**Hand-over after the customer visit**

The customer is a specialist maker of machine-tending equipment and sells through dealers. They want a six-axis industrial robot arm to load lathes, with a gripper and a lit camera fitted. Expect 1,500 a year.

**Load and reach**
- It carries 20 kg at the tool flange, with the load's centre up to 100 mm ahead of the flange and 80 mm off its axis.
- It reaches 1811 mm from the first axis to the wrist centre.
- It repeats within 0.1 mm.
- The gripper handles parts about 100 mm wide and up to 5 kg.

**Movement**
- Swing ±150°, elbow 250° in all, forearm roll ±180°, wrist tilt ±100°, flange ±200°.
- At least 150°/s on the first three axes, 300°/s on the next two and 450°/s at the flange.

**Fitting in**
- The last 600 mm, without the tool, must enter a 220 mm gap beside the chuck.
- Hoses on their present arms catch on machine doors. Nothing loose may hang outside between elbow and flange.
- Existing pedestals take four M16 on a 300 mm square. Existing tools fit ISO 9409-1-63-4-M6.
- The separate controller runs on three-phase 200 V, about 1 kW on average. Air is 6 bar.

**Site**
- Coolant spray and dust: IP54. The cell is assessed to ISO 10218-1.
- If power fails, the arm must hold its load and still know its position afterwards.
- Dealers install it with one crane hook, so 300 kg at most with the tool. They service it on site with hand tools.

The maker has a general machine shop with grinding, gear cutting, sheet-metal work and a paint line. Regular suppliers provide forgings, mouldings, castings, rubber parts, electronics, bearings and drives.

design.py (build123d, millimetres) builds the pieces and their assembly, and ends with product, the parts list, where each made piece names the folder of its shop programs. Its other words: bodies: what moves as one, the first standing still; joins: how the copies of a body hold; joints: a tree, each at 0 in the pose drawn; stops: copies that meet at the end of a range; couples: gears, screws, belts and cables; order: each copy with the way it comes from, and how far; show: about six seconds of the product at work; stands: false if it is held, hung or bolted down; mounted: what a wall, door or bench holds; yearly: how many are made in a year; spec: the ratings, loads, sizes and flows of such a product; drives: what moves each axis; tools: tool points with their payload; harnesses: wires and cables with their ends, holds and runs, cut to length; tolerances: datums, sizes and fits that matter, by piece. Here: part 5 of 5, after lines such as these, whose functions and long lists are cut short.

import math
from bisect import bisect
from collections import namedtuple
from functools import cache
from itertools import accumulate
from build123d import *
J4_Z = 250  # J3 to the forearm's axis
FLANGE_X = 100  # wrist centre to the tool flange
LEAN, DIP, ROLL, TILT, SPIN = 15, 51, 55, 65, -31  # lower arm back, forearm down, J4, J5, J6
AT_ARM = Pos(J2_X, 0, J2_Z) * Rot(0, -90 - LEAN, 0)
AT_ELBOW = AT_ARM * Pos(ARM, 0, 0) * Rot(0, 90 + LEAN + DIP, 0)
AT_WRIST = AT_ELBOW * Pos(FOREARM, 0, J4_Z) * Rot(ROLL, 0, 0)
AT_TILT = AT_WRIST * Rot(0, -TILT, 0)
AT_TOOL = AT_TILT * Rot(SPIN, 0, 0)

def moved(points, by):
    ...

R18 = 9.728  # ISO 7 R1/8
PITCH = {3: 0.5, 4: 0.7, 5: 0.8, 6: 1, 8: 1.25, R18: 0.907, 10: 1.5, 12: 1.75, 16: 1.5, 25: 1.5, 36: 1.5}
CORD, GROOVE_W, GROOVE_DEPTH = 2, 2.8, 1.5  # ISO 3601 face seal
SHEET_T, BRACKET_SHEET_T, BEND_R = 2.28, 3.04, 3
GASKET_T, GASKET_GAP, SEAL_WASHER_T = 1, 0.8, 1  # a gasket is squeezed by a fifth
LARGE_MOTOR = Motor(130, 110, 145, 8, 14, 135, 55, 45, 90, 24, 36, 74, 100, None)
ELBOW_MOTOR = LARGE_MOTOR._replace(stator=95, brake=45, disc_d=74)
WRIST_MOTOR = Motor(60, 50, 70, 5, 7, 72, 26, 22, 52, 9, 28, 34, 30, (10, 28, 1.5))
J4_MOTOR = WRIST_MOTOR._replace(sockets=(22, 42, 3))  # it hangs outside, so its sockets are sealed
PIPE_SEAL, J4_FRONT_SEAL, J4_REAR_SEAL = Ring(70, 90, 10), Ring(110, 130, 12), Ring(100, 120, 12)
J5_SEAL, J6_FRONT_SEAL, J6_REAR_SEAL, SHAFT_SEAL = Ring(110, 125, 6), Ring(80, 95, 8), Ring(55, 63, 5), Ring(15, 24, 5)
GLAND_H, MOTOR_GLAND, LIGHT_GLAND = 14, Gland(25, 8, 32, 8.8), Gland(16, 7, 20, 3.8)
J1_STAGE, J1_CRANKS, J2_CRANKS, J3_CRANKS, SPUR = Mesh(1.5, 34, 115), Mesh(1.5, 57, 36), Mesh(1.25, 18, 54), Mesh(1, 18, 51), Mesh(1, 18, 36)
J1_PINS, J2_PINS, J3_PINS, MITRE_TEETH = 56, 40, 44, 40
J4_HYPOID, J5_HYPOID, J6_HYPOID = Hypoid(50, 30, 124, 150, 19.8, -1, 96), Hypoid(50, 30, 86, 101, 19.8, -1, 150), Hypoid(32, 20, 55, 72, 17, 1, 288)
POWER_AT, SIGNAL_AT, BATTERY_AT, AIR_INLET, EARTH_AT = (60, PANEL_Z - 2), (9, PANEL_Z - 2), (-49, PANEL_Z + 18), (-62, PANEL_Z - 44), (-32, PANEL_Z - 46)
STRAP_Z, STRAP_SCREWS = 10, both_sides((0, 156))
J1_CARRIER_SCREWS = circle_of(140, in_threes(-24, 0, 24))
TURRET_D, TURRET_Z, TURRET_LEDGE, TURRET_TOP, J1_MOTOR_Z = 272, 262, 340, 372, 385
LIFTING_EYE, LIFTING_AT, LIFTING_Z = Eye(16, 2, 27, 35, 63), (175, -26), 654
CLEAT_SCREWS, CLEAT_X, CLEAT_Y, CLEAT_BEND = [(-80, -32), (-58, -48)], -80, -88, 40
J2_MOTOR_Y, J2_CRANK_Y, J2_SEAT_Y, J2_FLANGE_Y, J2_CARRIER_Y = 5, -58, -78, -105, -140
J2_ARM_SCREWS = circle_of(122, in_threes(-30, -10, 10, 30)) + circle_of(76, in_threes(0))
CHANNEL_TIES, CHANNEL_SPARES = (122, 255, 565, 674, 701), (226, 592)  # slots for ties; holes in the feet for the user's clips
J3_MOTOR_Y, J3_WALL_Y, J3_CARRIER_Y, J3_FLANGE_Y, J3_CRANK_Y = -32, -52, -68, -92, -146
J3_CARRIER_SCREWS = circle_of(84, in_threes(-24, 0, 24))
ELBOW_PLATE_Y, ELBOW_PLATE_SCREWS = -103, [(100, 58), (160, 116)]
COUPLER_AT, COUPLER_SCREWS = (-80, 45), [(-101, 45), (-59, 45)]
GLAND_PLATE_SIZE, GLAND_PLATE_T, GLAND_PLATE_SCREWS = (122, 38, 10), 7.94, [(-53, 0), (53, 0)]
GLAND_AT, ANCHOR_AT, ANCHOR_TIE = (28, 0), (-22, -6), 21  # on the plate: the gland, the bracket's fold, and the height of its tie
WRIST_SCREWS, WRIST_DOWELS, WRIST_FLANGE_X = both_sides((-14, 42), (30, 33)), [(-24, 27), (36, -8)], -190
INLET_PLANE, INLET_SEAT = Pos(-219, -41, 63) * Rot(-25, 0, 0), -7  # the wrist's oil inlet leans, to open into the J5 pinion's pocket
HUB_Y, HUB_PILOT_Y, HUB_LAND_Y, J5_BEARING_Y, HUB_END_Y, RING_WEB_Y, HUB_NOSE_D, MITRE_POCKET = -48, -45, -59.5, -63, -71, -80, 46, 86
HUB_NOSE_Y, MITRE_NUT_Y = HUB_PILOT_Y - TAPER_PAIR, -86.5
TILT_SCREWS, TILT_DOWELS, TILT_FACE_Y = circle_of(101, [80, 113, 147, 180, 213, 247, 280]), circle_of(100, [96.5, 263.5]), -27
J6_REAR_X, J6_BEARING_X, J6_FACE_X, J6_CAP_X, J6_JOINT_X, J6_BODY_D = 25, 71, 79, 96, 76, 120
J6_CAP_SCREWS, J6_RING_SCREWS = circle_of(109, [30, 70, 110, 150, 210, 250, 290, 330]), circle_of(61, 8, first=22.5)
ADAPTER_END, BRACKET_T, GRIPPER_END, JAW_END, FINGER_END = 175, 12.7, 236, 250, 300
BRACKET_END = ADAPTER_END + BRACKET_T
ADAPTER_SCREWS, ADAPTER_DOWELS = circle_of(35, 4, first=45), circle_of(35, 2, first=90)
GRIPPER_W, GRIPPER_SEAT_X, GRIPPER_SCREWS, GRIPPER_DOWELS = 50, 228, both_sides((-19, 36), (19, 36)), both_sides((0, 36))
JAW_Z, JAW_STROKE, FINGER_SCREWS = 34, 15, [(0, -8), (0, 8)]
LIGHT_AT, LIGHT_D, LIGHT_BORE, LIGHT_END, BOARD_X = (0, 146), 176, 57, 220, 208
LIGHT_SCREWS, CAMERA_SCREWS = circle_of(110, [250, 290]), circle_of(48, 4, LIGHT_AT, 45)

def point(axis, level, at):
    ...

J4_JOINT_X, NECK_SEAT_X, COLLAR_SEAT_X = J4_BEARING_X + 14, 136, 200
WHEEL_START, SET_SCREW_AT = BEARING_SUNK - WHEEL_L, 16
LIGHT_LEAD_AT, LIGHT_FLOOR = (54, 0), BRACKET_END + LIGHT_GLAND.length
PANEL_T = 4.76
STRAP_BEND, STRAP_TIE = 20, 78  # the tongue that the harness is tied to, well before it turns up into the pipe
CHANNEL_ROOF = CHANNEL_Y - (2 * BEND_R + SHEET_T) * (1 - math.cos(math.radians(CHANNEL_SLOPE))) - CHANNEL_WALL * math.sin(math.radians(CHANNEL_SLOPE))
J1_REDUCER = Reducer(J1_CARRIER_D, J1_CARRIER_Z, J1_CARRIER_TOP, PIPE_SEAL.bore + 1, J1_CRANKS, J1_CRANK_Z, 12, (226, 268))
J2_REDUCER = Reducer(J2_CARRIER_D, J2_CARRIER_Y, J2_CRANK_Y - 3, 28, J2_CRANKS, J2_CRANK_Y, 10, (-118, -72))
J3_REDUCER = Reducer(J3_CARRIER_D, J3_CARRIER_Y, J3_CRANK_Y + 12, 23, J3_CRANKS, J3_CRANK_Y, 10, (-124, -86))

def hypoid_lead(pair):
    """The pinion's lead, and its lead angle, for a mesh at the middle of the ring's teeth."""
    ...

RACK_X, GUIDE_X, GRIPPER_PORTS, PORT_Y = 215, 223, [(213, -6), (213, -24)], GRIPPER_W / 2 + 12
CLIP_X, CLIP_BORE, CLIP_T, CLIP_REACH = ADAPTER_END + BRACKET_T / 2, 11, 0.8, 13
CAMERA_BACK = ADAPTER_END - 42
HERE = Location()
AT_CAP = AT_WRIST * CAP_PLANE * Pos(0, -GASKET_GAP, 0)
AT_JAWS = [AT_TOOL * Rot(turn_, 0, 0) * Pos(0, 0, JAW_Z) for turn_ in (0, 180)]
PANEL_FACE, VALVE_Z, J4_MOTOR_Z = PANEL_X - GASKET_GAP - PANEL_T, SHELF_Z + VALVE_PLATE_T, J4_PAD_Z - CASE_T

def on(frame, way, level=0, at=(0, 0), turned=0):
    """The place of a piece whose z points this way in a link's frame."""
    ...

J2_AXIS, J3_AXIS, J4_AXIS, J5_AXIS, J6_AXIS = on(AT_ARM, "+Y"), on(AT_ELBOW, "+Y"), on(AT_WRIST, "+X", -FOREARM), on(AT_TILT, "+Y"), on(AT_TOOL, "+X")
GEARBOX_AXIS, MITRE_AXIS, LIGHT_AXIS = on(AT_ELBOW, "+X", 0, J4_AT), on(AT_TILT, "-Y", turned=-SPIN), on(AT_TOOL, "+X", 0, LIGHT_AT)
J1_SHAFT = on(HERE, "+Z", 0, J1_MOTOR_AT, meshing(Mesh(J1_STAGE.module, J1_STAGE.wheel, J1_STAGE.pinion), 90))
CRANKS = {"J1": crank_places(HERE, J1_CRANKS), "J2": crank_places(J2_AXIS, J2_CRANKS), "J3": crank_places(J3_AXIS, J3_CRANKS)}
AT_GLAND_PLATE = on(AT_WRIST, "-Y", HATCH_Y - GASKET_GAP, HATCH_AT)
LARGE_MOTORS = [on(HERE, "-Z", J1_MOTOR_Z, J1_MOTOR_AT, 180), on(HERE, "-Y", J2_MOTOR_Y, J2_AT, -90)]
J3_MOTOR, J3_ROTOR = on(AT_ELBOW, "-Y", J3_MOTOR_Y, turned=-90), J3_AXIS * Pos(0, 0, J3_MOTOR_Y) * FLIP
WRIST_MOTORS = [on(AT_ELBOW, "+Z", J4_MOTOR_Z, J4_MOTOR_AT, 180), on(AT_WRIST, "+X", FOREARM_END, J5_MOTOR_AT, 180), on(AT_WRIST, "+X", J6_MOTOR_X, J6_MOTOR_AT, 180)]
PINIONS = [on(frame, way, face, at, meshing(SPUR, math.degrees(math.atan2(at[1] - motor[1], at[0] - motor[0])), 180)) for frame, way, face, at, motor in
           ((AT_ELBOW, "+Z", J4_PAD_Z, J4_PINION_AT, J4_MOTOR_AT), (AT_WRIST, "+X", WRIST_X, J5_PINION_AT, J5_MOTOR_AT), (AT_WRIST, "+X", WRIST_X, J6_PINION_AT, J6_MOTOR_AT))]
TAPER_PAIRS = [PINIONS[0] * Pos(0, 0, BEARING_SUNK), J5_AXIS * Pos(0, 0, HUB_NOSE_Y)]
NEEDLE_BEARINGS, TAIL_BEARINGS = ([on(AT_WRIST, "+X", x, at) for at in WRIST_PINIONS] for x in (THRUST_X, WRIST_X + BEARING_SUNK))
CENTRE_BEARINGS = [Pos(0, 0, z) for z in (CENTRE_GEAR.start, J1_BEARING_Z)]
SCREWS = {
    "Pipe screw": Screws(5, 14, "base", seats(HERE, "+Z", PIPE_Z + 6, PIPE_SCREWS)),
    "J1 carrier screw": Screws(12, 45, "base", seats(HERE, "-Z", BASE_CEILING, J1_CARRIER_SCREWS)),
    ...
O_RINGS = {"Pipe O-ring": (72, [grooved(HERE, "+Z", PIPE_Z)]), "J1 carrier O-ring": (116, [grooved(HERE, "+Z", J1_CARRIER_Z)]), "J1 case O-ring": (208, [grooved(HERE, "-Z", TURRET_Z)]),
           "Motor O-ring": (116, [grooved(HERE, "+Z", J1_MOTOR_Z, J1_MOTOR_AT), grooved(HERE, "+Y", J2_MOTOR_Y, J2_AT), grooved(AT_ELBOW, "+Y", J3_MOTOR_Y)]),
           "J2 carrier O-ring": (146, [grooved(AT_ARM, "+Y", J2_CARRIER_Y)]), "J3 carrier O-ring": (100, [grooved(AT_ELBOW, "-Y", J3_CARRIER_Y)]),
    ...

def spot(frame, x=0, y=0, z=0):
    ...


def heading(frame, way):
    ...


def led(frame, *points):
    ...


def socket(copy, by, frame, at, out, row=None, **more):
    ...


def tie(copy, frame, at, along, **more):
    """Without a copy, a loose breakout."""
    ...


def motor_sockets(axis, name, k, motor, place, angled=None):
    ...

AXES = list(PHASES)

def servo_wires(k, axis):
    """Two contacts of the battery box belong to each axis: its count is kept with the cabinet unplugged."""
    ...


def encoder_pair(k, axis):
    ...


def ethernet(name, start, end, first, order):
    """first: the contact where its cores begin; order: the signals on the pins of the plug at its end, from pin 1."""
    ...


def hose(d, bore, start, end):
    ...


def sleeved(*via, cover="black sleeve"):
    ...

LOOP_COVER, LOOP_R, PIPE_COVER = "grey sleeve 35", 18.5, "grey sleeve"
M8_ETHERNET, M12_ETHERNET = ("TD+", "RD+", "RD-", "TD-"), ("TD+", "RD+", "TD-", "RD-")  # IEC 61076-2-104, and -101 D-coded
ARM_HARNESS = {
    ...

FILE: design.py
    "ends": {"power": socket("Base connector-1", "heavy-duty 37", HERE, (PANEL_FACE + 16, *POWER_AT), "+X", drawn="Power insert-1", amps=40),
             "signal": socket("Base connector-2", "heavy-duty 45", HERE, (PANEL_FACE + 16, *SIGNAL_AT), "+X", drawn="Signal insert-1", amps=10),
             "battery": socket("Battery box-1", "Micro-Fit 2x6", HERE, (PANEL_FACE + 52, *BATTERY_AT), "+X", "+Y"),
             "air": socket("Air inlet-1", "fitting", HERE, (PANEL_FACE + 18, *AIR_INLET), "+X"),
             "earth": socket("Earth screw-1", "ring M5", HERE, (PANEL_FACE + PANEL_T, *EARTH_AT), "+Z", "+X"),
             **motor_sockets("J1", "Large", 1, LARGE_MOTOR, LARGE_MOTORS[0], (0, -0.5, 1)), **motor_sockets("J2", "Large", 2, LARGE_MOTOR, LARGE_MOTORS[1]), **motor_sockets("J3", "J3", 1, ELBOW_MOTOR, J3_MOTOR, "+Y"),
             **motor_sockets("J4", "J4", 1, J4_MOTOR, WRIST_MOTORS[0]), **motor_sockets("J5", "Small", 1, WRIST_MOTOR, WRIST_MOTORS[1]), **motor_sockets("J6", "Small", 2, WRIST_MOTOR, WRIST_MOTORS[2]),
             "camera in": socket("Camera coupler-1", "M12 4", AT_ELBOW, (COUPLER_AT[0] + 15, COUPLER_AT[1], VALVE_Z + 18), "+X"),
             **{name: socket("Valve terminal-1", by, AT_ELBOW, (x, -28, VALVE_Z + 13), "-Y") for name, by, x in (("valve supply", "M8 3", -30), ("valve bus", "M8 4", -8), ("valve air", "fitting", 14))}},
    "holds": {"base": tie("Base cable bracket-1", Pos(-14, 0, STRAP_Z) * Rot(0, STRAP_BEND, 0), (-STRAP_TIE - 1, 0, 10.6), "+X"),
              "mast": tie("Turret cable bracket-1", HERE, (0, -9, 464), "+Z"), "turret": tie(None, HERE, (-88, -12, 470), (-0.4, -0.3, -1)),
              "cleat": tie("Sleeve cleat-1", HERE, (CLEAT_X, -117.5, 377.5), (0, -0.77, -0.64)),
              **{f"arm {k}": tie("Cable channel-1", AT_ARM, (x, CHANNEL_ROOF + under, 0), "+X") for k, (x, under) in enumerate(zip(CHANNEL_TIES, (LOOP_R, 10, 10, LOOP_R, LOOP_R)), 1)},
              "plate": tie("Elbow cable plate-1", AT_ELBOW, (190, ELBOW_PLATE_Y + LOOP_R, 58), (-0.64, 0, -0.77)), "elbow": tie(None, AT_ELBOW, (170, -83, 20), (-0.2, 0, -1)),
              "riser": tie("Elbow cable plate-1", AT_ELBOW, (119, ELBOW_PLATE_Y + 8, 26), (0.1, 0, 1)),
              "under": tie(None, AT_ELBOW, (112, 0, -62), (-0.2, 1, -0.2)), "shelf": tie(None, AT_ELBOW, (72, -88, 152), (-0.7, 0, 0.7)),
              "bore": tie("J4 cable bracket-1", AT_ELBOW, (36, -15.5, J4_Z), "+X"), "gland": tie(None, AT_GLAND_PLATE, (*GLAND_AT, GLAND_PLATE_T + 4), "+Z", by="Gland-1"),
              "anchor": tie("Forearm cable bracket-1", AT_GLAND_PLATE * Pos(*ANCHOR_AT), (0, 4.8 - BEND_R, -SHEET_T - BEND_R - ANCHOR_TIE), "+X")},
    # Through J1 and J4 the wires lie untied and slack, so that each twists by itself, in the J1 pipe inside a greased fabric sleeve; they are laid straight with the axis at its zero mark.
    "runs": [["power", 170, "base"], ["signal", 160, "base"], ["battery", 145, "base"], ["air", 155, "base"], ["earth", 170, "base"],
             sleeved("base", 530, *led(HERE, (-35, 0, 40), (2, 0, 90), (4, 4, 200), (0, 0, 378)), "mast", cover=PIPE_COVER),
             sleeved("mast", 160, *led(HERE, (-12, -7, 505), (-50, -7, 522)), "turret", 150, *led(HERE, (-88, -52, 420)), "cleat"),
             sleeved("turret", 210, *led(HERE, (-104, 10, 432), (-110, 56, 452)), "J1 power"), sleeved("turret", 240, *led(HERE, (-108, 4, 436), (-110, 36, 462)), "J1 encoder"),
             sleeved("turret", 540, *led(HERE, (-90, 60, 405), (-75, 190, 400), (60, 200, 350), (135, 172, 340)), "J2 power"),
             sleeved("turret", 510, *led(HERE, (-95, 60, 410), (-75, 200, 410), (60, 215, 385), (140, 208, 385)), "J2 encoder"),
             sleeved("cleat", 640, *led(HERE, (-86, -160, 345), (-66, -200, 307), (-29, -205, 276), (27, -205, 265), (79, -205, 279), (113, -210, 331), (133, -215, 414), (141, -215, 502)), "arm 1", cover=LOOP_COVER),
             sleeved("arm 1", 135, "arm 2", 312, "arm 3", 110, "arm 4"), sleeved("arm 4", 27, "arm 5", cover=LOOP_COVER),
             sleeved("arm 5", 560, *led(AT_ARM, (757, -214, -4), (788, -228, -32), (784, -262, -78)), *led(AT_ELBOW, (106, -276, 104), (176, -232, 141), (223, -165, 137), (230, -104, 95)), "plate", cover=LOOP_COVER),
             sleeved("plate", 44, "elbow", 150, *led(AT_ELBOW, (128, -62, -30)), "under"),
             sleeved("under", 165, *led(AT_ELBOW, (92, 62, -92)), "J3 power"), sleeved("under", 195, *led(AT_ELBOW, (90, 90, -82)), "J3 encoder"),
             sleeved("under", 130, *led(AT_ELBOW, (114, 38, -30)), "J4 power"), sleeved("under", 125, *led(AT_ELBOW, (114, 26, -30)), "J4 encoder"),
             sleeved("elbow", 156, *led(AT_ELBOW, (164, -78, -22), (138, -80, -42), (113, -88, -18)), "riser", 145, *led(AT_ELBOW, (124, -90, 62), (112, -88, 112)), "shelf", 215, *led(AT_ELBOW, (6, -66, 205), (-8, -30, 242)), "bore"),
             ["shelf", 125, "valve supply"], ["shelf", 100, "valve bus"], ["shelf", 90, "valve air"], ["shelf", 225, *led(AT_ELBOW, (48, -50, 180), (50, 20, 180), (20, 45, 158)), "camera in"],
             ["bore", 364, "anchor", 74, *led(AT_WRIST, (-424, -11, 28), (-404, -20, 30), (-398, -36, 31)), "gland"],
             sleeved("gland", 178, *led(AT_WRIST, (-386, -94, 30), (-300, -105, 26)), "J5 power"), sleeved("gland", 183, *led(AT_WRIST, (-386, -94, 24), (-300, -105, 12)), "J5 encoder"),
             ["gland", 135, *led(AT_WRIST, (-414, -94, 28), (-434, -105, 2)), "J6 power"], ["gland", 170, *led(AT_WRIST, (-422, -94, 28), (-446, -105, -6)), "J6 encoder"]],
    "wires": [*[wire for k, axis in enumerate(AXES) for wire in servo_wires(k, axis)],
              ["PE", "power.37", "earth.1", "AWG12 green-yellow"], ["PE", "signal.45", "power.37", "AWG16 green-yellow"],
              ["+24V", "signal.31", "valve supply.1", "AWG22 flex brown", 1], ["GND", "signal.32", "valve supply.3", "AWG22 flex blue", 1]],
    "cables": [*[encoder_pair(k, axis) for k, axis in enumerate(AXES)], hose(6, 4, "air", "valve air"),
               ethernet("bus", "signal", "valve bus", 37, M8_ETHERNET), ethernet("camera", "signal", "camera in", 41, M12_ETHERNET)]}

TOOL_HARNESS = {
    "name": "Tool", "after": "Forearm cover screw-1",
    "ends": {"camera out": socket("Camera coupler-1", "M12 4", AT_ELBOW, (*COUPLER_AT, VALVE_Z + 28), "+Z"), "light out": socket("Valve terminal-1", "M8 3", AT_ELBOW, (-73, 18, VALVE_Z + 46), "+Z"),
             "open": socket("Valve terminal-1", "fitting", AT_ELBOW, (-12, -10, VALVE_Z + 36), "+Z"), "shut": socket("Valve terminal-1", "fitting", AT_ELBOW, (-12, 14, VALVE_Z + 36), "+Z"),
             "camera": socket("Camera-1", "M12 4", AT_TOOL, (CAMERA_BACK + 12, 22, LIGHT_AT[1]), "+Y"), "light": {"board": "Light board-1", "ref": "J1"},
             **{name: socket("Gripper body-1", "fitting", AT_TOOL, (x, PORT_Y, z), "+Y") for name, (x, z) in zip(("opens", "shuts"), GRIPPER_PORTS)}},
    "holds": {"gather": tie("J4 cable bracket-1", AT_ELBOW, (36, -13, J4_Z + 15), "+X"), "spread": tie(None, AT_TOOL, (CLIP_X, GRIPPER_W / 2 + CLIP_T + CLIP_BORE / 2, CLIP_REACH), "+X", by="Tool clip-1"),
              "light gland": tie(None, LIGHT_AXIS, (*LIGHT_LEAD_AT, BRACKET_END - 4), "+Z", by="Light gland-1", after="Light gland-1")},
    # Through forearm and wrist the four 4 mm lines lie loose, so that each twists by itself, by 450 degrees a metre at most; their slack is bowed out along the J5 axis.
    "runs": [["camera out", 175, *led(AT_ELBOW, (-50, 28, 258)), "gather"], ["light out", 150, *led(AT_ELBOW, (-46, 14, 254)), "gather"],
             sleeved("open", 115, *led(AT_ELBOW, (-6, -10, 245)), "gather"), sleeved("shut", 122, *led(AT_ELBOW, (-6, 4, 245)), "gather"),
             ["gather", 1055, *led(AT_WRIST, (-650, 12, 14), (-480, 12, 0), (-240, 2, 0), (-160, 14, 0), (-80, 40, 6), (-28, 36, 2)), *led(AT_TOOL, (40, 0, 0), (105, 0, 0), (136, 19, 2), (158, 30, 9)), "spread"],
             ["spread", 240, *led(AT_TOOL, (208, 57, 28), (176, 100, 74), (145, 96, 136)), "camera"], ["spread", 245, *led(AT_TOOL, (204, 44, 22), (170, 66, 50), (146, 60, 118)), "light gland", 16.5, "light"],
             sleeved("spread", 100, *led(AT_TOOL, (212, 50, 20), (214, 66, 6)), "opens"), sleeved("spread", 120, *led(AT_TOOL, (216, 50, 14), (216, 70, -6)), "shuts")],
    "cables": [hose(4, 2.5, "open", "opens"), hose(4, 2.5, "shut", "shuts"),
               # An M8 output has the contacts 1, 3 and 4 (IEC 61076-2-104): 4 is switched, and 3 is 0 V.
               {"kind": "2x0.14 robot cable", "d": 3.6, "from": "light out", "to": "light", "cores": [["+24V", "4", "1", "brown", 0.1], ["GND", "3", "2", "blue", 0.1]]},
               ethernet("camera", "camera out", "camera", 1, M12_ETHERNET)]}
HARNESSES = [ARM_HARNESS, TOOL_HARNESS]

# ================================================================ product
YELLOW, GREY = "#f2d91f paint", "#4b5059 paint"
IRON, CAST_ALU, ALU, C45, GEAR_STEEL, SHEET_STEEL = "cast iron", "aluminium A356", "aluminium 6061-T6", "steel C45", "case-hardening steel 16MnCr5", "steel DC01"


def made(material, finish, *names):
    return {name: {"folder": name.lower().replace(" ", "_"), "material": material, "finish": finish} for name in names}


def bought(sold_as, material, finish, grams, threads=()):
    return {"bought": sold_as, "material": material, "finish": finish, "grams": grams, **({"threads": list(threads)} if threads else {})}


def threaded(size, start, end, points=((0, 0),), male=False, pitch=None, axis="Z"):
    return [{"male": male, "d": size, "pitch": pitch or PITCH[size], "from": point(axis, start, at), "to": point(axis, end, at)} for at in points]


def bearing(name, sold_as, grams, inner=0.43):
    return {f"{name} bearing {ring} ring": bought(sold_as, "bearing steel", "ground steel", round(grams * share)) for ring, share in (("inner", inner), ("outer", 1 - inner))}


def servo(name, motor, sold_as, grams):
    end = threaded(6, motor.shaft_l, motor.shaft_l - 24) if not motor.sockets else ()
    return {f"{name} motor stator": bought(sold_as, "steel", "black paint", 0.54 * grams), f"{name} motor rotor": bought(sold_as, "steel", "ground steel", 0.25 * grams, end),
            f"{name} motor brake": bought(sold_as, "steel", "black paint", 0.18 * grams), f"{name} motor encoder": bought(sold_as, "PBT-GF30", "#d8283c plastic", 0.03 * grams)}


def cycloidal(axis, reducer, size, screws_, sold_as, grams):
    tapped = threaded(size, reducer.output, reducer.output + math.copysign(2 * size, reducer.back - reducer.output), screws_)
    return {f"{axis} reducer case": bought(sold_as, "steel", "blackened steel", grams[0]), f"{axis} reducer carrier": bought(sold_as, "steel", "ground steel", grams[1], tapped),
            f"{axis} crank gear": bought(sold_as, "steel", "ground steel", grams[2])}


def hypoid(axis, pair, ring_grams, pinion_grams):
    # Hypoid and mitre pairs come cut and lapped from a gear maker: the shop has no machine that generates them.
    sold_as = f"{axis} hypoid reducer set {pair.teeth}:1, lapped ring gear and pinion, 60 HRC"
    return {f"{axis} ring gear": bought(sold_as, "steel", "ground steel", ring_grams),
            f"{axis} hypoid pinion": bought(sold_as, "steel", "ground steel", pinion_grams, threaded(10, WHEEL_START - 7, WHEEL_START + 0.5, male=True, pitch=1))}


def lip_seal(size):
    return bought(f"rotary shaft seal {size.bore} x {size.od} x {size.width}, type A, nbr", "rubber NBR", "black rubber", round(0.0017 * (size.od ** 2 - size.bore ** 2) * size.width))


LOCKED = ("Strap", "Panel", "Bracket", "Turret cover", "Channel", "J4 bracket", "Motor cover", "Elbow plate", "Valve plate", "Tilting body", "J4 ring", "J4 retainer", "J5 ring", "J5 retainer", "Post", "Clip", "J1 pinion", "J2 gear", "J3 gear", "J4 set", "J5 set", "J6 set",
          "Wrist cap", "Pad", "Camera bracket", "Gripper", "Stand", "Gland plate", "Forearm bracket", "J3 carrier", "Wrist screw")
J1_UNIT = "hollow cycloidal reducer RV-100C, 980 N m, with main bearings for 2450 N m and the centre gear's lower bearing"
GRIPPER = "pneumatic parallel gripper, oval air cylinder equal to 32 bore with rack and pinion, 6 bar"
PIECES = {
    **made(IRON, GREY, "Base"), **made(IRON, YELLOW, "Turret", "Lower arm"),
    **made(CAST_ALU, YELLOW, "Elbow casing", "Forearm", "Forearm cover", "Wrist gear case", "Wrist housing", "Wrist cap", "Tilting body"),
    **made(GEAR_STEEL, "ground steel", "Centre gear", "J1 pinion", "J2 input gear", "J3 input gear", "Spur wheel", "Motor pinion", "J6 drive shaft"),
    **made(C45, "blackened steel", "Cable pipe", "J3 pressure ring", "J4 spindle", "J4 collar", "J4 bearing retainer", "J4 pinion housing", "J5 hub", "J5 bearing retainer", "J6 bearing housing", "Tool flange", "Finger", "Cover post"),
    **made(ALU, "anodised aluminium", "J4 gear case", "J6 motor stand", "Tool adapter", "Camera bracket", "Valve plate", "Gland plate"),
    **made(ALU, "black anodised", "J4 rear cover", "Light housing"),
    **made(SHEET_STEEL, YELLOW, "Cable channel", "Turret cable cover", "Turret cable bracket", "Sleeve cleat", "Elbow cable plate", "J4 motor cover"),
    **made(SHEET_STEEL, GREY, "Connector panel", "Base cable bracket", "J4 cable bracket", "Forearm cable bracket"),
    **made(SHEET_STEEL, "steel", "J4 mesh shim", "J5 mesh shim", "J6 mesh shim"), **made(C45, "ground steel", "Cone spacer", "Mitre pinion shim", "Mitre ring shim"), **made(ALU, "aluminium", "Wrist spacer"),
    **made("rubber NBR", "black rubber", "Wrist gasket", "Cap gasket", "Cover gasket", "Panel gasket", "Hatch gasket", "J4 gasket", "J6 gasket", "Flange gasket"),
    **made("foam", "black rubber", "Cover end gasket", "Inner window gasket", "Outer window gasket"), **made("rubber NBR", "black rubber", "Cable flap"), **made("acrylic", "clear red", "Light window"), **made("FR4", "red", "Light board"),
    **servo("Large", LARGE_MOTOR, "AC servo motor 200 V 2.5 kW, 12 N m, 4000 rpm, with brake 20 N m and absolute encoder", 14000),
    **servo("J3", ELBOW_MOTOR, "AC servo motor 200 V 1.6 kW, 8 N m, 4000 rpm, with brake 8 N m and absolute encoder", 10000),
    **servo("Small", WRIST_MOTOR, "AC servo motor 200 V 750 W, 1.6 N m, 6000 rpm, with brake 1.2 N m, absolute encoder, and a seat and ground track for an oil seal", 1750),
    **servo("J4", J4_MOTOR, "AC servo motor 200 V 750 W, 1.6 N m, 6000 rpm, with brake 1.2 N m, absolute encoder, a seat and ground track for an oil seal, and sealed M12 sockets, IP65", 1800),
    **cycloidal("J1", J1_REDUCER, 12, J1_CARRIER_SCREWS, J1_UNIT, (9600, 8800, 320)),
    **cycloidal("J2", J2_REDUCER, 10, J2_ARM_SCREWS, "cycloidal reducer RV-125N, 1225 N m, with main bearings for 3430 N m", (5000, 7800, 370)),
    **cycloidal("J3", J3_REDUCER, 10, J3_CARRIER_SCREWS, "cycloidal reducer RV-42N, 412 N m, with main bearings for 1660 N m", (2200, 3350, 250)),
    **hypoid("J4", J4_HYPOID, 790, 75), **hypoid("J5", J5_HYPOID, 430, 170), **hypoid("J6", J6_HYPOID, 180, 180),
    "Mitre pinion": bought("bevel gearbox set 1:1, module 2, lapped, 60 HRC", "steel", "ground steel", 360, threaded(12, -MITRE_NUT_Y + 8, -MITRE_NUT_Y - 0.5, male=True, pitch=1)),
    "Mitre ring": bought("bevel gearbox set 1:1, module 2, lapped, 60 HRC", "steel", "ground steel", 780, threaded(4, J6_JOINT_X - GASKET_GAP, J6_JOINT_X - 13, J6_RING_SCREWS)),
    **bearing("Reducer", J1_UNIT, 150), **bearing("Centre", "deep groove ball bearing 6816, 80 x 100 x 10", 150), **bearing("J4", "crossed roller bearing 100 x 150 x 20, split outer ring, 50.9 kN", 1450),
    **bearing("Wrist", "crossed roller bearing 70 x 100 x 13, split outer ring, 27.7 kN", 350), **bearing("Taper", "tapered roller bearing 30203, 17 x 40 x 13.25, C 19 kN, C0 18.6 kN", 80, 0.65),
    **bearing("Thrust", "cylindrical roller thrust bearing 81104, 20 x 35 x 10, C 18.6 kN, C0 48 kN", 40, 0.33), **bearing("Tail", "cylindrical roller bearing NU202, 15 x 35 x 11, C 12.5 kN, C0 10.2 kN", 48),
    "Needle bearing": bought("needle roller bearing NK20/16, 20 x 28 x 16, C 13.2 kN, C0 19.3 kN", "bearing steel", "ground steel", 27), **bearing("Shaft", "ball bearing 6802, 15 x 24 x 5", 7),
    "Pipe seal": lip_seal(PIPE_SEAL), "J4 front seal": lip_seal(J4_FRONT_SEAL), "J4 rear seal": lip_seal(J4_REAR_SEAL), "J5 seal": lip_seal(J5_SEAL),
    "J6 front seal": lip_seal(J6_FRONT_SEAL), "J6 rear seal": lip_seal(J6_REAR_SEAL),
    "Shaft seal": bought("rotary shaft seal 15 x 24 x 5, type A, fkm, spring-loaded, for a submerged shaft at 0.5 bar", "rubber FKM", "brown rubber", 3),
    "Motor shaft seal": bought("rotary shaft seal 9 x 22 x 7, type A, fkm, spring-loaded, for a submerged shaft at 0.5 bar", "rubber FKM", "brown rubber", 5),
    **{name: {"bought": f"ORING {bore:g}x{CORD}"} for name, (bore, _) in O_RINGS.items()},
    **{name: {"bought": f"{kind.standard} M{kind.size}x{kind.length}" + " 12.9" * (kind.standard == "ISO4762") + " with thread lock" * name.startswith(LOCKED), "finish": "blackened steel"} for name, kind in SCREWS.items()},
    "Pinion nut": {"bought": "ISO4035 M10x1 with thread lock"}, "Mitre nut": {"bought": "ISO4035 M12x1 with thread lock"}, "Flap nut": {"bought": "ISO4032 M4"}, "Earth nut": {"bought": "ISO4032 M5"},
    **{f"{name} dowel": {"bought": f"ISO2338 {size}"} for name, size in (("J4", "5x12"), ("Hub", "5x12"), ("Stand", "5x12"), ("Gripper", "5x12"), ("Wrist", "6x50"), ("Tool", "6x14"), ("Adapter", "6x16"))},
    "Key": bought("parallel key DIN6885 A 4 x 4 x 10, steel C45", C45, "steel", 1.15),
    "Screw ring": bought("slotted bearing retaining ring M36x1.5, with thread lock", "steel", "blackened steel", 22, threaded(36, 6.5, 0.5, male=True)),
    "Seal washer": bought("sealing ring DIN7603 A 8 x 12", "copper", "copper", 0.5), "Small seal washer": bought("sealing ring DIN7603 A 6 x 10", "copper", "copper", 0.4),
    "Wrist washer": bought("hardened flat washer 8.4 x 18 x 3, 45 HRC", "steel", "blackened steel", 4.7),
    "Earth washer": bought("toothed lock washer DIN6797 A 5.3", "steel", "zinc steel", 0.25),
    "Taper plug": bought("taper screw plug DIN906 R1/8, steel, hexagon socket 5", "mild steel S235", "blackened steel", 3.6, threaded(R18, 0, -8, male=True)),
    "Core plug": bought("cup plug DIN443 52, painted with the arm", "mild steel S235", YELLOW, 35),
    "Sight glass": bought("oil sight glass M16x1.5 with its gasket", "PA12", "#4a3a14 plastic", 4, threaded(16, 0, -6, male=True)),
    "Eye bolt": bought("eye bolt DIN580 M16, 700 kg, steel C15E, zinc-plated", "forged steel C15E", "zinc steel", 280, threaded(LIFTING_EYE.thread, 0, -LIFTING_EYE.length, male=True, pitch=LIFTING_EYE.pitch)),
    **{name: bought("slotted spring pin ISO8752 25 x 70", "spring steel", "blackened steel", 165) for name in ("J1 stop pin", "Arm stop pin")},
    "J2 buffer": bought("polyurethane stop buffer 30 x 25, 92 Shore A, on a steel plate with an M8 x 20 stud", "polyurethane rubber", "#e3c23c plastic", 38, threaded(8, 0, -20, male=True)),
    "J3 buffer": bought("polyurethane buffer bush 24.4 x 36 x 32, 92 Shore A", "polyurethane rubber", "#e3c23c plastic", 21),
    "Gland": bought("split cable gland M25x1.5 with a multi-wire grommet and strain relief, IP54", "PA6", "black plastic", 15, threaded(MOTOR_GLAND.thread, 0, -MOTOR_GLAND.length, male=True)),
    "Light gland": bought("split cable gland M16x1.5 with its grommet and strain relief, IP54", "PA6", "black plastic", 7, threaded(LIGHT_GLAND.thread, 0, -LIGHT_GLAND.length, male=True)),
    "Pipe grommet": bought("smooth-bore nylon cable bushing for a 62 bore", "PA6", "black plastic", 13), "Wrist bushing": bought("smooth-bore nylon cable bushing for a 50 bore", "PA6", "black plastic", 10),
    "Base connector": bought("heavy-duty bulkhead housing, size 24 B, with its gasket, IP65", "aluminium A380", "grey paint", 165),
    "Power insert": bought("modular crimp insert, size 24 B: 12 contacts 830 V 40 A, 24 contacts 250 V 10 A, leading earth", "PC", "grey plastic", 190),
    "Signal insert": bought("modular crimp insert, size 24 B: 36 contacts 250 V 10 A, two screened Ethernet modules", "PC", "grey plastic", 180),
    "Battery box": bought("panel battery box with four alkaline C cells, 6 V, and a 0.5 A fuse, for the encoders", "ABS", "black plastic", 340),
    "Air inlet": bought("push-in bulkhead union for 6 mm hose, M14x1", "brass", "nickel", 28, threaded(14, 0, -18, male=True, pitch=1)),
    "Air inlet nut": bought("panel nut M14x1", "brass", "nickel", 3, threaded(14, 0, 4, pitch=1)),
    "Valve terminal": bought("valve terminal with five latching 5/2 solenoid valves, Ethernet bus node and a switched 24 V output, 24 V 6 W", "aluminium", "#c4c9d2 paint", 780),
    "Camera coupler": bought("right-angle Ethernet coupler, two M12 D-coded sockets, IP67", "PA6", "black plastic", 30),
    "Gripper body": bought(GRIPPER, "aluminium", "anodised aluminium", 620),
    "Gripper jaw": bought(GRIPPER, "steel", "blackened steel", 110, threaded(5, JAW_END, JAW_END - 10, FINGER_SCREWS, axis="X")),
    "Tool clip": bought("rubber-lined steel cable clamp, loop 11, band 10, for M4", "steel", "zinc steel", 3.5),
    "Gripper pinion": bought(GRIPPER, "steel", "ground steel", 8),
    "Camera": bought("industrial Ethernet camera with 16 mm lens, M12 D-coded, PoE 48 V 3 W", "aluminium", "black paint", 210, threaded(3, ADAPTER_END, ADAPTER_END - 10, moved(CAMERA_SCREWS, (0, -LIGHT_AT[1])))),
}


def names(*items):
    """Copies by name: a set of screws gives all of them, a name without a number its first copy."""
    return [copy for item in items for copy in ([f"{item}-{k + 1}" for k in range(len(SCREWS[item].places))] if item in SCREWS else [item if item[-1].isdigit() or item[0] == "@" else item + "-1"])]


def motor_shell(name, k=1):
    return [f"{name} motor {part}-{k}" for part in ("stator", "brake", "encoder")]


def pair_of(name, first=1):
    return [f"{name}-{first}", f"{name}-{first + 1}"]


def rings(name, ring, *numbers):
    return [f"{name} bearing {ring} ring-{k}" for k in numbers]


CORE_PLUGS, SCREW_O_RINGS, ARM_WASHERS, WRIST_WASHERS = ([f"{name}-{k + 1}" for k in range(count)] for name, count in (("Core plug", 3), ("Screw O-ring", len(J2_ARM_SCREWS)), ("Seal washer", 4), ("Wrist washer", len(WRIST_SCREWS))))
BODIES = {
    "base": ["Base"],
    "turret": ["Turret", "J1 reducer case", "J1 case O-ring", "Centre bearing outer ring", "Pipe seal", "J1 stop pin-2", "Eye bolt", *motor_shell("Large", 1), *motor_shell("Large", 2),
               "Motor O-ring-1", "Motor O-ring-2", "Turret cable bracket", "Sleeve cleat", "Turret cable cover", "Cover post", "Cable flap", "Flap nut-1", "Flap nut-2", "J2 reducer case", "J2 case O-ring", "Taper plug-1", "Taper plug-2", "Taper plug-3",
               "J2 buffer-1", "J2 buffer-2", "Seal washer-6"],
    "lower arm": ["Lower arm", *CORE_PLUGS, "J2 reducer carrier", "J2 carrier O-ring", "Cable channel", "J3 reducer case", "J3 case O-ring", *SCREW_O_RINGS, *ARM_WASHERS],
    "elbow": ["Elbow casing", "J3 pressure ring", "J3 reducer carrier", "J3 carrier O-ring", *motor_shell("J3"), "Motor O-ring-3", "Arm stop pin", "J3 buffer", "Elbow cable plate", "Valve plate", "Valve terminal", "Camera coupler", "J4 bearing outer ring",
              "J4 bearing retainer", "J4 rear cover", "J4 rear seal", "J4 front seal", "J4 cable bracket", "J4 pinion housing", "J4 gear case", "J4 motor cover", *motor_shell("J4"),
              *rings("Taper", "outer", 1, 2), "Taper plug-4", "Sight glass-1", "Seal washer-5", "Small seal washer-1", "Small seal washer-5",
              "J4 cover O-ring", "J4 case O-ring", "Small motor O-ring-1", "Motor shaft seal-1", "J4 dowel-1", "J4 dowel-2"],
    "forearm": ["Forearm", "Forearm cover", "J4 spindle", "J4 collar", "J4 ring gear", "J4 bearing inner ring", "Wrist gear case", "J6 motor stand", *motor_shell("Small", 1), *motor_shell("Small", 2),
                *rings("Thrust", "outer", 1, 2, 3, 4), *rings("Tail", "outer", 1, 2), *pair_of("Needle bearing"), *pair_of("Wrist spacer"), *pair_of("Stand dowel"), "Gland", "Gland plate", "Forearm cable bracket", "Hatch gasket", "Cover gasket", "Cover end gasket",
                "Shaft bearing outer ring", "Shaft seal", *pair_of("Motor shaft seal", 2), "Wrist dowel-1", "Wrist dowel-2", "Wrist housing", *WRIST_WASHERS, "Screw ring-1", "Screw ring-2", "Wrist cap", "Wrist bearing outer ring-1",
                "J5 bearing retainer", "J5 seal", "Sight glass-2", "Seal washer-7", "Small seal washer-2", "Small seal washer-3", "Small motor O-ring-2", "Wrist gasket", "Cap gasket", "J4 gasket", "J4 mesh shim"],
    "tilting body": ["Tilting body", "J5 hub", "J5 ring gear", "Wrist bearing inner ring-1", *rings("Taper", "outer", 3, 4), "J6 rear seal", "J6 bearing housing", "J6 front seal", "Wrist bearing outer ring-2",
                     "Hub O-ring", "Small seal washer-4", "J6 gasket", "J5 mesh shim", *pair_of("Hub dowel"), *pair_of("Hub dowel", 3)],
    "flange": ["Tool flange", "Flange gasket", "Mitre ring", *pair_of("Mitre ring shim"), "Wrist bearing inner ring-2", "Tool dowel", "Tool adapter", "Camera bracket", "Gripper body", "Tool clip", "Camera", "Light housing", "Light board", "Light window",
               "Inner window gasket", "Outer window gasket", "Light gland", "Wrist bushing", *pair_of("Adapter dowel"), *pair_of("Gripper dowel")],
    "upper jaw": ["Gripper jaw-1", "Finger-1"], "lower jaw": ["Gripper jaw-2", "Finger-2"], "jaw pinion": ["Gripper pinion"],
    **{f"{axis} crank {k}": [f"{axis} crank gear-{k}"] for axis in CRANKS for k in (1, 2, 3)},
    "centre gear": ["Centre gear", "Reducer bearing inner ring", "Centre bearing inner ring"],
    "J1 rotor": ["Large motor rotor-1", "J1 pinion"], "J2 rotor": ["Large motor rotor-2", "J2 input gear"], "J3 rotor": ["J3 motor rotor", "J3 input gear"],
    "J4 rotor": ["J4 motor rotor", "Motor pinion-1"], "J5 rotor": ["Small motor rotor-1", "Motor pinion-2"], "J6 rotor": ["Small motor rotor-2", "J6 drive shaft", "Shaft bearing inner ring"],
    **{f"J{k + 3} pinion": [f"J{k + 3} hypoid pinion", f"Spur wheel-{k}", f"Key-{k}", f"Pinion nut-{k}", *more] for k, more in
       ((1, ["Cone spacer-1", *rings("Taper", "inner", 1, 2)]), (2, rings("Thrust", "inner", 1, 2) + rings("Tail", "inner", 1)), (3, rings("Thrust", "inner", 3, 4) + rings("Tail", "inner", 2)))},
    "mitre": ["Mitre pinion", "Mitre pinion shim", "Cone spacer-2", "J6 ring gear", "J6 mesh shim", "Mitre nut", *rings("Taper", "inner", 3, 4)],
}


def hinge(name, on_body, place, moves=None, limits=None, drawn_at=0):
    """limits are counted from the axis's zero mark, drawn_at is where it stands."""
    return {"name": name, "type": "hinge", "on": on_body, "moves": moves or name, "at": spot(place), "axis": heading(place, "+Z"), **({"range": [v - drawn_at for v in limits]} if limits else {})}


J3_LIMITS = (-88, 207)
JOINTS = [
    hinge("J1", "base", Pos(0, 0, TURRET_Z), "turret", (-170, 170)),
    hinge("J2", "turret", J2_AXIS * Pos(0, 0, J2_FLANGE_Y), "lower arm", (-100, 160), -LEAN),
    hinge("J3", "lower arm", on(AT_ELBOW, "-Y", J3_FLANGE_Y), "elbow", J3_LIMITS, -LEAN - DIP),
    hinge("J4", "elbow", J4_AXIS * Pos(0, 0, J4_JOINT_X), "forearm", (-200, 200), ROLL),
    hinge("J5", "forearm", on(AT_WRIST, "-Y", J5_BEARING_Y), "tilting body", (-140, 140), TILT),  # J5 and J6 as with tool lines through the wrist
    hinge("J6", "tilting body", J6_AXIS * Pos(0, 0, J6_JOINT_X), "flange", (-270, 270), SPIN),
    *[{"name": name, "type": "slide", "on": "flange", "moves": body, "at": spot(place, GRIPPER_END), "axis": heading(place, "-Z"), "range": [0, JAW_STROKE]}
      for name, body, place in zip(("grip", "lower jaw"), ("upper jaw", "lower jaw"), AT_JAWS)],
    *[hinge(f"{axis} crank {k + 1}", carrier, place * Pos(0, 0, reducer.back)) for axis, carrier, reducer in (("J1", "base", J1_REDUCER), ("J2", "lower arm", J2_REDUCER), ("J3", "elbow", J3_REDUCER))
      for k, place in enumerate(CRANKS[axis])],
    hinge("centre gear", "turret", CENTRE_BEARINGS[1]), hinge("J1 rotor", "turret", J1_SHAFT * Pos(0, 0, J1_MOTOR_Z)),
    hinge("J2 rotor", "turret", J2_AXIS * Pos(0, 0, J2_MOTOR_Y)), hinge("J3 rotor", "elbow", J3_AXIS * Pos(0, 0, J3_MOTOR_Y)),
    *[hinge(f"J{k + 4} {part}", body, places[k]) for part, places in (("pinion", [TAPER_PAIRS[0], *TAIL_BEARINGS]), ("rotor", WRIST_MOTORS)) for k, body in enumerate(("elbow", "forearm", "forearm"))],
    hinge("mitre", "tilting body", MITRE_AXIS * Pos(0, 0, -HUB_Y)), hinge("jaw pinion", "flange", J6_AXIS * Pos(0, 0, RACK_X)),
]


def couple(follows, drive, ratio, follower, driver, unit=False):
    return {"follows": follows, "drive": drive, "ratio": ratio, "between": names(follower, driver), **({"unit": True} if unit else {})}


def step_up(mesh):
    return mesh.wheel / mesh.pinion


COUPLES = [
    *[couple(f"{axis} crank {k}", axis, pins, f"{axis} crank gear-{k}", f"{axis} reducer {part}", True)
      for axis, pins, part in (("J1", J1_PINS, "case"), ("J2", -J2_PINS, "carrier"), ("J3", J3_PINS, "carrier")) for k in (1, 2, 3)],
    couple("centre gear", "J1 crank 1", -step_up(J1_CRANKS) - 1 / J1_PINS, "Centre gear", "J1 crank gear-1"),
    couple("J1 rotor", "centre gear", -step_up(J1_STAGE), "J1 pinion", "Centre gear"),
    couple("J2 rotor", "J2 crank 1", -step_up(J2_CRANKS) - 1 / J2_PINS, "J2 input gear", "J2 crank gear-1"),
    couple("J3 rotor", "J3 crank 1", -step_up(J3_CRANKS), "J3 input gear", "J3 crank gear-1"),
    couple("J4 pinion", "J4", J4_HYPOID.teeth, "J4 hypoid pinion", "J4 ring gear", True), couple("J5 pinion", "J5", -J5_HYPOID.teeth, "J5 hypoid pinion", "J5 ring gear", True),
    couple("mitre", "J6", -1, "Mitre pinion", "Mitre ring", True), couple("J6 pinion", "mitre", -J6_HYPOID.teeth, "J6 hypoid pinion", "J6 ring gear", True),
    *[couple(f"J{k + 3} rotor", f"J{k + 3} pinion", -step_up(SPUR), pinion, f"Spur wheel-{k}") for k, pinion in ((1, "Motor pinion-1"), (2, "Motor pinion-2"), (3, "J6 drive shaft"))],
    couple("jaw pinion", "grip", -math.degrees(1 / 6), "Gripper pinion", "Gripper jaw-1", True), couple("lower jaw", "jaw pinion", -math.radians(6), "Gripper jaw-2", "Gripper pinion", True),
]


# At a tooth friction of 0.05 the hypoids pass 65, 61 and 67%. After the spur stage and the drag of bearings and seals,
# the motors' 1.6 N m give 97, 85 and 58 N m at J4, J5 and J6; at a friction of 0.08 they give 81, 70 and 49.
def drive(joint, motor, k, rated, peak, speed, **more):
    return {"joint": joint, "by": [f"{motor} motor stator-{k}", f"{motor} motor rotor-{k}"], "rated": rated, "peak": peak, "speed": speed, "brake": True, **more}


# Seals, bushings and dowels bring their own oversize and are drawn nominal; the J6 drive shaft is only a push fit in its bearing
PRESSED = [("Pipe seal", "Turret"), ("J4 front seal", "Elbow casing"), ("J4 rear seal", "J4 rear cover"), ("J5 seal", "Wrist housing"), ("J6 rear seal", "Tilting body"), ("J6 front seal", "J6 bearing housing"),
           ("Shaft seal", "Wrist gear case"), ("Shaft bearing outer ring", "Wrist gear case"), ("Wrist dowel-1", "Wrist gear case"), ("Wrist dowel-2", "Wrist gear case"), ("Tool dowel", "Tool flange"),
           ("Motor shaft seal-1", "J4 motor stator"), ("Motor shaft seal-2", "Small motor stator-1"), ("Motor shaft seal-3", "Small motor stator-2"),
           ("Reducer bearing inner ring", "Centre gear"), ("Centre bearing inner ring", "Centre gear"), ("Shaft bearing inner ring", "J6 drive shaft"), *[(plug, "Lower arm") for plug in CORE_PLUGS],
           ("J1 stop pin-1", "Base"), ("J1 stop pin-2", "Turret"), ("Arm stop pin", "Elbow casing"), ("J3 buffer", "Arm stop pin"), ("Pipe grommet", "Cable pipe"), ("Wrist bushing", "Mitre ring"),
           *[(dowel, piece) for name, first, piece in (("J4", 1, "J4 gear case"), ("Hub", 1, "J5 hub"), ("Hub", 3, "J5 hub"), ("Stand", 1, "Wrist gear case"), ("Adapter", 1, "Tool adapter"), ("Gripper", 1, "Camera bracket"))
             for dowel in pair_of(f"{name} dowel", first)]]


def put(frame, way, travel, *items):
    """A step for each item, all from the same side; a list goes in together."""
    return [{"put": names(*item) if isinstance(item, list) else names(item), "from": heading(frame, way), "travel": travel} for item in items]


def group(name, first, *steps):
    return [{"group": name, "steps": [{"put": names(*first) if isinstance(first, list) else names(first)}, *[step for some in steps for step in some]]}]


def whole(name, k=1):
    return rings(name, "inner", k) + rings(name, "outer", k)


def whole_motor(name, k=1):
    return [*motor_shell(name, k), f"{name} motor rotor-{k}"]


def whole_reducer(axis):
    return [f"{axis} reducer carrier", f"{axis} reducer case", *(f"{axis} crank gear-{k}" for k in (1, 2, 3))]


def round_corner(item, frame, *moves):
    return [{"put": names(item), "path": [[length * v for v in heading(frame, way)] for way, length in moves]}]

def wheel_on(k):
    axis = PINIONS[k - 1]
    return round_corner(f"Key-{k}", axis, ("+X", 2.7), ("-Z", 30)) + put(axis, "-Z", 30, f"Spur wheel-{k}", f"Pinion nut-{k}")


def screwed_in(k, pair, travel):
    """A pinion is turned into its mesh."""
    return [dict(step, lead=pair.hand * hypoid_lead(pair)[0], at=spot(PINIONS[k - 1])) for step in round_corner(f"@J{k + 3} pinion", PINIONS[k - 1], ("-Z", 6 * hypoid_lead(pair)[0]), ("-Z", travel))]


ORDER = [
    # base and J1; the centre gear is pressed home in both its bearings before it meets the turret, so that it keeps its float
    *group("centre", "Centre gear", put(HERE, "+Z", 20, whole("Centre")), put(HERE, "-Z", 40, whole_reducer("J1") + whole("Reducer"))),
    *group("swing", "Turret", put(HERE, "-Z", 130, "J1 case O-ring", "@centre", "J1 case screw", "J1 stop pin-2"),
           put(HERE, "+Z", 40, "Ledge screw", "J2 buffer-1", "Eye bolt"), put(HERE, "+X", 40, "J2 buffer-2"), put(HERE, "-Y", 30, "Seal washer-6", "J1 outlet bolt")),
    *group("base", "Base", put(HERE, "+Z", 200, "Pipe O-ring", "Cable pipe", "Pipe screw", "J1 carrier O-ring", "J1 stop pin-1", "@swing"),
           put(HERE, "-Z", 240, "J1 carrier screw", "Base cable bracket", "Strap screw")),
    {"put": ["@base"]},
    *put(HERE, "+Z", 30, "Pipe seal", "Pipe grommet", ["Taper plug-1", "Taper plug-2"], "Motor O-ring-1"),
    *group("J1 motor", whole_motor("Large", 1), put(HERE, "-Z", 60, "J1 pinion", "J1 pinion screw")),
    *put(HERE, "+Z", 260, "@J1 motor", "J1 motor screw"),
    *put(HERE, "+Z", 20, "Turret cable bracket", "Sleeve cleat", "Bracket screw", "Post stud", "Cover post"),
    # J2 and lower arm
    *group("J2 reducer", whole_reducer("J2"), put(HERE, "+Y", 40, "J2 case O-ring")), *group("J3 reducer", whole_reducer("J3"), put(HERE, "-Y", 40, "J3 case O-ring")),
    *put(HERE, "-Y", 80, "@J2 reducer", "J2 case screw"),
    *group("arm", "Lower arm", put(AT_ARM, "+Y", 80, CORE_PLUGS, "J2 carrier O-ring", SCREW_O_RINGS, "@J3 reducer", "J3 case screw")),
    *put(HERE, "-Y", 100, "@arm", "J2 arm screw", ARM_WASHERS, "Seal bolt"),
    *group("J2 motor", whole_motor("Large", 2), put(HERE, "-Y", 60, "J2 input gear", "J2 gear screw")),
    *put(HERE, "+Y", 260, "Taper plug-3", "Motor O-ring-2", "@J2 motor", "J2 motor screw"),
    # J4 gearbox, on the bench
    *group("J4 pinion", "J4 pinion housing", put(AT_ELBOW, "+Z", 80, whole("Taper", 1), "J4 hypoid pinion"), put(AT_ELBOW, "-Z", 50, "Cone spacer-1", whole("Taper", 2)), wheel_on(1)),
    *group("J4 motor", whole_motor("J4"), put(AT_ELBOW, "+Z", 36, "Motor shaft seal-1", "Motor pinion-1"), put(WRIST_MOTORS[0], "+X", 30, "J4 set screw")),
    *group("spindle", "J4 spindle", put(AT_ELBOW, "-X", 90, "J4 mesh shim", "J4 ring gear", "J4 ring screw")),
    *group("rear cover", "J4 rear cover", put(AT_ELBOW, "+X", 30, "J4 rear seal")),
    *group("J4 case", "J4 gear case", put(AT_ELBOW, "+Z", 20, ["J4 dowel-1", "J4 dowel-2"], "J4 case O-ring"), put(AT_ELBOW, "-Z", 20, "Small motor O-ring-1")),
    *group("gearbox", "Elbow casing", put(AT_ELBOW, "-X", 120, whole("J4"), "J4 bearing retainer", "J4 retainer screw", "@spindle"), put(AT_ELBOW, "+X", 60, "J4 front seal", "J4 gasket", "J4 collar", "Collar screw"),
           screwed_in(1, J4_HYPOID, 110), put(AT_ELBOW, "-Z", 140, "@J4 case", "J4 case screw", "@J4 motor", "J4 motor screw"), put(AT_ELBOW, "-X", 30, "J4 cover O-ring", "@rear cover", "J4 cover screw"),
           put(AT_ELBOW, "+Y", 30, "Sight glass-1", "Taper plug-4", "Seal washer-5", "J4 drain bolt", "Small seal washer-1", "J4 vent bolt"), put(AT_ELBOW, "-Y", 50, "J3 carrier O-ring", "Arm stop pin", "J3 buffer"),
           put(AT_ELBOW, "-Z", 30, "Small seal washer-5", "J3 inlet bolt")),
    *group("J3 motor", whole_motor("J3"), put(HERE, "-Y", 120, "J3 input gear", "J3 gear screw")),
    *put(HERE, "+Y", 200, "@gearbox", "J3 pressure ring", "J3 carrier screw", "Motor O-ring-3", "@J3 motor", "J3 motor screw"),
    *put(AT_WRIST, "+X", 30, "Forearm"), *put(AT_WRIST, "-X", 160, "Neck screw"), *put(AT_WRIST, "+Z", 20, "Pad plug"),
    # wrist, on the bench
    *group("J5 pinion", "J5 hypoid pinion", put(AT_WRIST, "+X", 90, whole("Thrust", 1))), *group("J6 pinion", "J6 hypoid pinion", put(AT_WRIST, "+X", 90, whole("Thrust", 3))),
    *group("hub", "J5 hub", put(AT_WRIST, "-Y", 30, pair_of("Hub dowel"), whole("Taper", 4)), put(AT_WRIST, "+Y", 70, pair_of("Hub dowel", 3), "Cone spacer-2", whole("Taper", 3), "Mitre pinion shim", "Mitre pinion")),
    *group("flange", "Tool flange", put(AT_TILT, "-X", 30, "Mitre ring shim-2", whole("Wrist", 2), "Mitre ring shim-1", "Flange gasket", "Mitre ring", "Wrist bushing"), put(AT_TILT, "+X", 50, "Flange screw")),
    *group("nose", "J6 bearing housing", put(AT_TILT, "+X", 20, "J6 front seal")),
    *group("J5 motor", whole_motor("Small", 1), put(AT_WRIST, "+X", 36, "Motor shaft seal-2", "Motor pinion-2"), put(WRIST_MOTORS[1], "+X", 30, "J5 set screw")),
    *group("J6 motor", whole_motor("Small", 2), put(AT_WRIST, "+X", 36, "Motor shaft seal-3")),
    *group("spur case", "Wrist gear case", put(AT_WRIST, "+X", 170, ["Wrist dowel-1", "Wrist dowel-2"], whole("Shaft"), "J6 drive shaft"),
           put(AT_WRIST, "-X", 140, "Shaft seal", pair_of("Stand dowel"), "Small motor O-ring-2", "@J5 motor", "J5 motor screw", "J6 motor stand"), put(AT_WRIST, "+X", 170, "Stand screw"),
           put(AT_WRIST, "-X", 130, "@J6 motor", "J6 motor screw"), put(WRIST_MOTORS[2], "+X", 60, "J6 set screw")),
    *group("wrist", "Wrist housing", put(AT_WRIST, "-Y", 70, whole("Wrist", 1), "J5 bearing retainer", "J5 retainer screw"), put(AT_WRIST, "+Y", 70, "J5 seal", "@hub"),
           put(AT_WRIST, "-Y", 70, "J5 mesh shim", "J5 ring gear", "J5 ring screw", "J6 mesh shim", "J6 ring gear", "Mitre nut"),
           put(AT_WRIST, "-X", 160, pair_of("Needle bearing")), screwed_in(2, J5_HYPOID, 190), screwed_in(3, J6_HYPOID, 190),
           put(AT_WRIST, "-X", 160, whole("Thrust", 2), whole("Thrust", 4), pair_of("Wrist spacer"), whole("Tail", 1), whole("Tail", 2), pair_of("Screw ring")),
           wheel_on(2), wheel_on(3), put(AT_WRIST, "-X", 280, "Wrist gasket", "@spur case", "Wrist case screw"),
           put(AT_CAP, "-Y", 40, "Cap gasket", "Wrist cap", "Wrist cap screw", "Sight glass-2", "Small seal washer-2", "Oil plug-1"), put(AT_WRIST, "+Y", 20, "Small seal washer-3", "Oil plug-2")),
    *put(AT_WRIST, "+X", 260, "@wrist", WRIST_WASHERS, "Wrist screw"), *put(AT_WRIST, "+Y", 70, "Hub O-ring", "Tilting body", "Tilting body screw"),
    *put(AT_TILT, "+X", 70, "J6 rear seal", "@flange", "J6 gasket", "@nose", "J6 housing screw"),
    *put(AT_WRIST * INLET_PLANE, "+Z", 30, "Seal washer-7", "Wrist inlet bolt"), *put(AT_TILT, "+Z", 20, "Small seal washer-4", "Wrist vent bolt"),
    # tool
    *put(AT_TOOL, "+X", 90, "Tool dowel", "Tool adapter", "Adapter screw", pair_of("Adapter dowel"), "Camera bracket", "Camera bracket screw", pair_of("Gripper dowel"),
         ["Gripper body", "Gripper pinion", "Gripper jaw-1", "Gripper jaw-2"], "Gripper screw"), *put(AT_TOOL, "-X", 45, "Camera"),
    *put(AT_TOOL, "+X", 80, "Camera screw", "Light housing"), *put(AT_TOOL, "-X", 25, "Light screw"),
    *put(AT_TOOL, "+Y", 30, "Tool clip", "Clip screw"),
    # panel, harness brackets and covers
    *put(AT_ELBOW, "+Z", 40, "Valve plate", "Valve plate screw", "Valve terminal", "Valve screw", "Camera coupler", "Coupler screw"), *put(AT_ELBOW, "-X", 20, "J4 cable bracket", "J4 bracket screw"),
    *put(AT_ELBOW, "+X", 200, "Elbow cable plate"), *put(HERE, "-Y", 30, "Elbow plate screw"),
    *group("gland plate", "Gland plate", put(AT_GLAND_PLATE, "-Z", 20, "Forearm cable bracket", "Forearm bracket screw"), put(AT_GLAND_PLATE, "+Z", 20, "Gland")),
    *put(AT_GLAND_PLATE, "+Z", 120, "Hatch gasket", "@gland plate", "Gland plate screw"),
    *group("panel", "Connector panel", put(HERE, "-X", 70, pair_of("Base connector"), "Battery box", "Connector screw", "Air inlet", "Power insert", "Signal insert", "Earth screw"), put(HERE, "+X", 60, "Air inlet nut", "Earth washer", "Earth nut")),
    *put(HERE, "-X", 70, "Panel gasket", "@panel", "Panel screw", "Earth washer-2", "Base earth screw"), *put(HERE, "-Y", 50, "Cable channel", "Channel screw"),
    *group("hood", "Turret cable cover", put(HERE, "+Y", 20, "Cable flap"), put(HERE, "-Y", 20, "Flap screw"), put(HERE, "+Y", 20, ["Flap nut-1", "Flap nut-2"])),
    *put(HERE, "-Y", 260, "@hood", "Turret cover screw"), *put(HERE, "+Z", 20, "Post screw"),
    *put(AT_ELBOW, "+X", 110, "J4 motor cover", "Motor cover screw"), *put(AT_WRIST, "-Y", 60, "Cover gasket", "Cover end gasket", "Forearm cover", "Forearm cover screw"),
    # the light's lead is pushed through the gland's hole and plugged in, and slides back as the board goes home
    *put(AT_TOOL, "+X", 80, "Light board", "Board screw", ["Inner window gasket", "Outer window gasket"], "Light window", "Window screw"), *put(AT_TOOL, "-X", 20, "Light gland"),
    *put(AT_TOOL, "+X", 80, ["Finger-1", "Finger-2"], "Upper finger screw", "Lower finger screw"),
]


def dowelled(axis, station, points):
    """Paired dowel holes are reamed in one set-up, and their places are gauged."""
    return {"features": [{"at": point(axis, station, at), "position": 0.02} for at in points]}


product = {
    "name": "Six-axis industrial robot arm, 20 kg, with gripper and camera",
    "yearly": 1500,
    "pieces": PIECES,
    "bodies": {body: names(*items, *[name for name, kind in SCREWS.items() if kind.body == body]) for body, items in BODIES.items()},
    "joins": [[*names(*pair), "press"] for pair in PRESSED] + [["Power insert-1", "Base connector-1", "snap"], ["Signal insert-1", "Base connector-2", "snap"], ["Cover end gasket-1", "Forearm-1", "glue"]],
    "joints": JOINTS,
    "tolerances": {"J5 hub": dowelled("Z", HUB_Y - 3, TILT_DOWELS), "Tilting body": dowelled("Y", HUB_Y + 3, TILT_DOWELS),
                   "Tool adapter": dowelled("Z", ADAPTER_END - 3, ADAPTER_DOWELS), "Camera bracket": dowelled("Z", 3, ADAPTER_DOWELS)},
    "couples": COUPLES,
    "stops": [{"joint": "grip", "at": end, "between": ["Gripper jaw-1", "Gripper body-1"]} for end in (0, JAW_STROKE)],
    "drives": [drive("J1", "Large", 1, 980, 2450, 195), drive("J2", "Large", 2, 1225, 3060, 175), drive("J3", "J3", 1, 412, 1029, 180),
               drive("J4", "J4", 1, 70, 180, 360), drive("J5", "Small", 1, 70, 180, 360), drive("J6", "Small", 2, 42, 110, 550, **{"with": "J5"}),
               {"joint": "grip", "by": ["Gripper body-1", "Gripper jaw-1"], "rated": 420, "peak": 420, "speed": 150}],
    "tools": [{"on": "Tool flange-1", "at": spot(AT_TOOL, FLANGE_X), "payload_kg": 20}],
    "harnesses": HARNESSES,
    "order": ORDER,
    "show": [{"light": True, "seconds": 0.4},
             {"move": {"J1": -25, "J2": 45, "J3": 50, "J4": -ROLL, "J5": -109, "J6": 31}, "seconds": 1.4}, {"move": {"grip": JAW_STROKE}, "seconds": 0.4},
             {"move": {"J1": 20, "J2": 10, "J3": 80, "J5": -60}, "seconds": 1.1},
             {"move": {"J1": 80, "J2": 40, "J3": 70, "J4": 35, "J5": -10, "J6": 150}, "seconds": 1.2}, {"move": {"grip": 0}, "seconds": 0.4},
             {"move": {"J1": 0, "J2": 0, "J3": 0, "J4": 0, "J5": 0, "J6": 0}, "seconds": 1.5}],
    "stands": False,
    "mounted": ["Base-1"],
    "spec": {"grams": 254000, "volts": 200, "watts": 1000, "ip": 54},
}
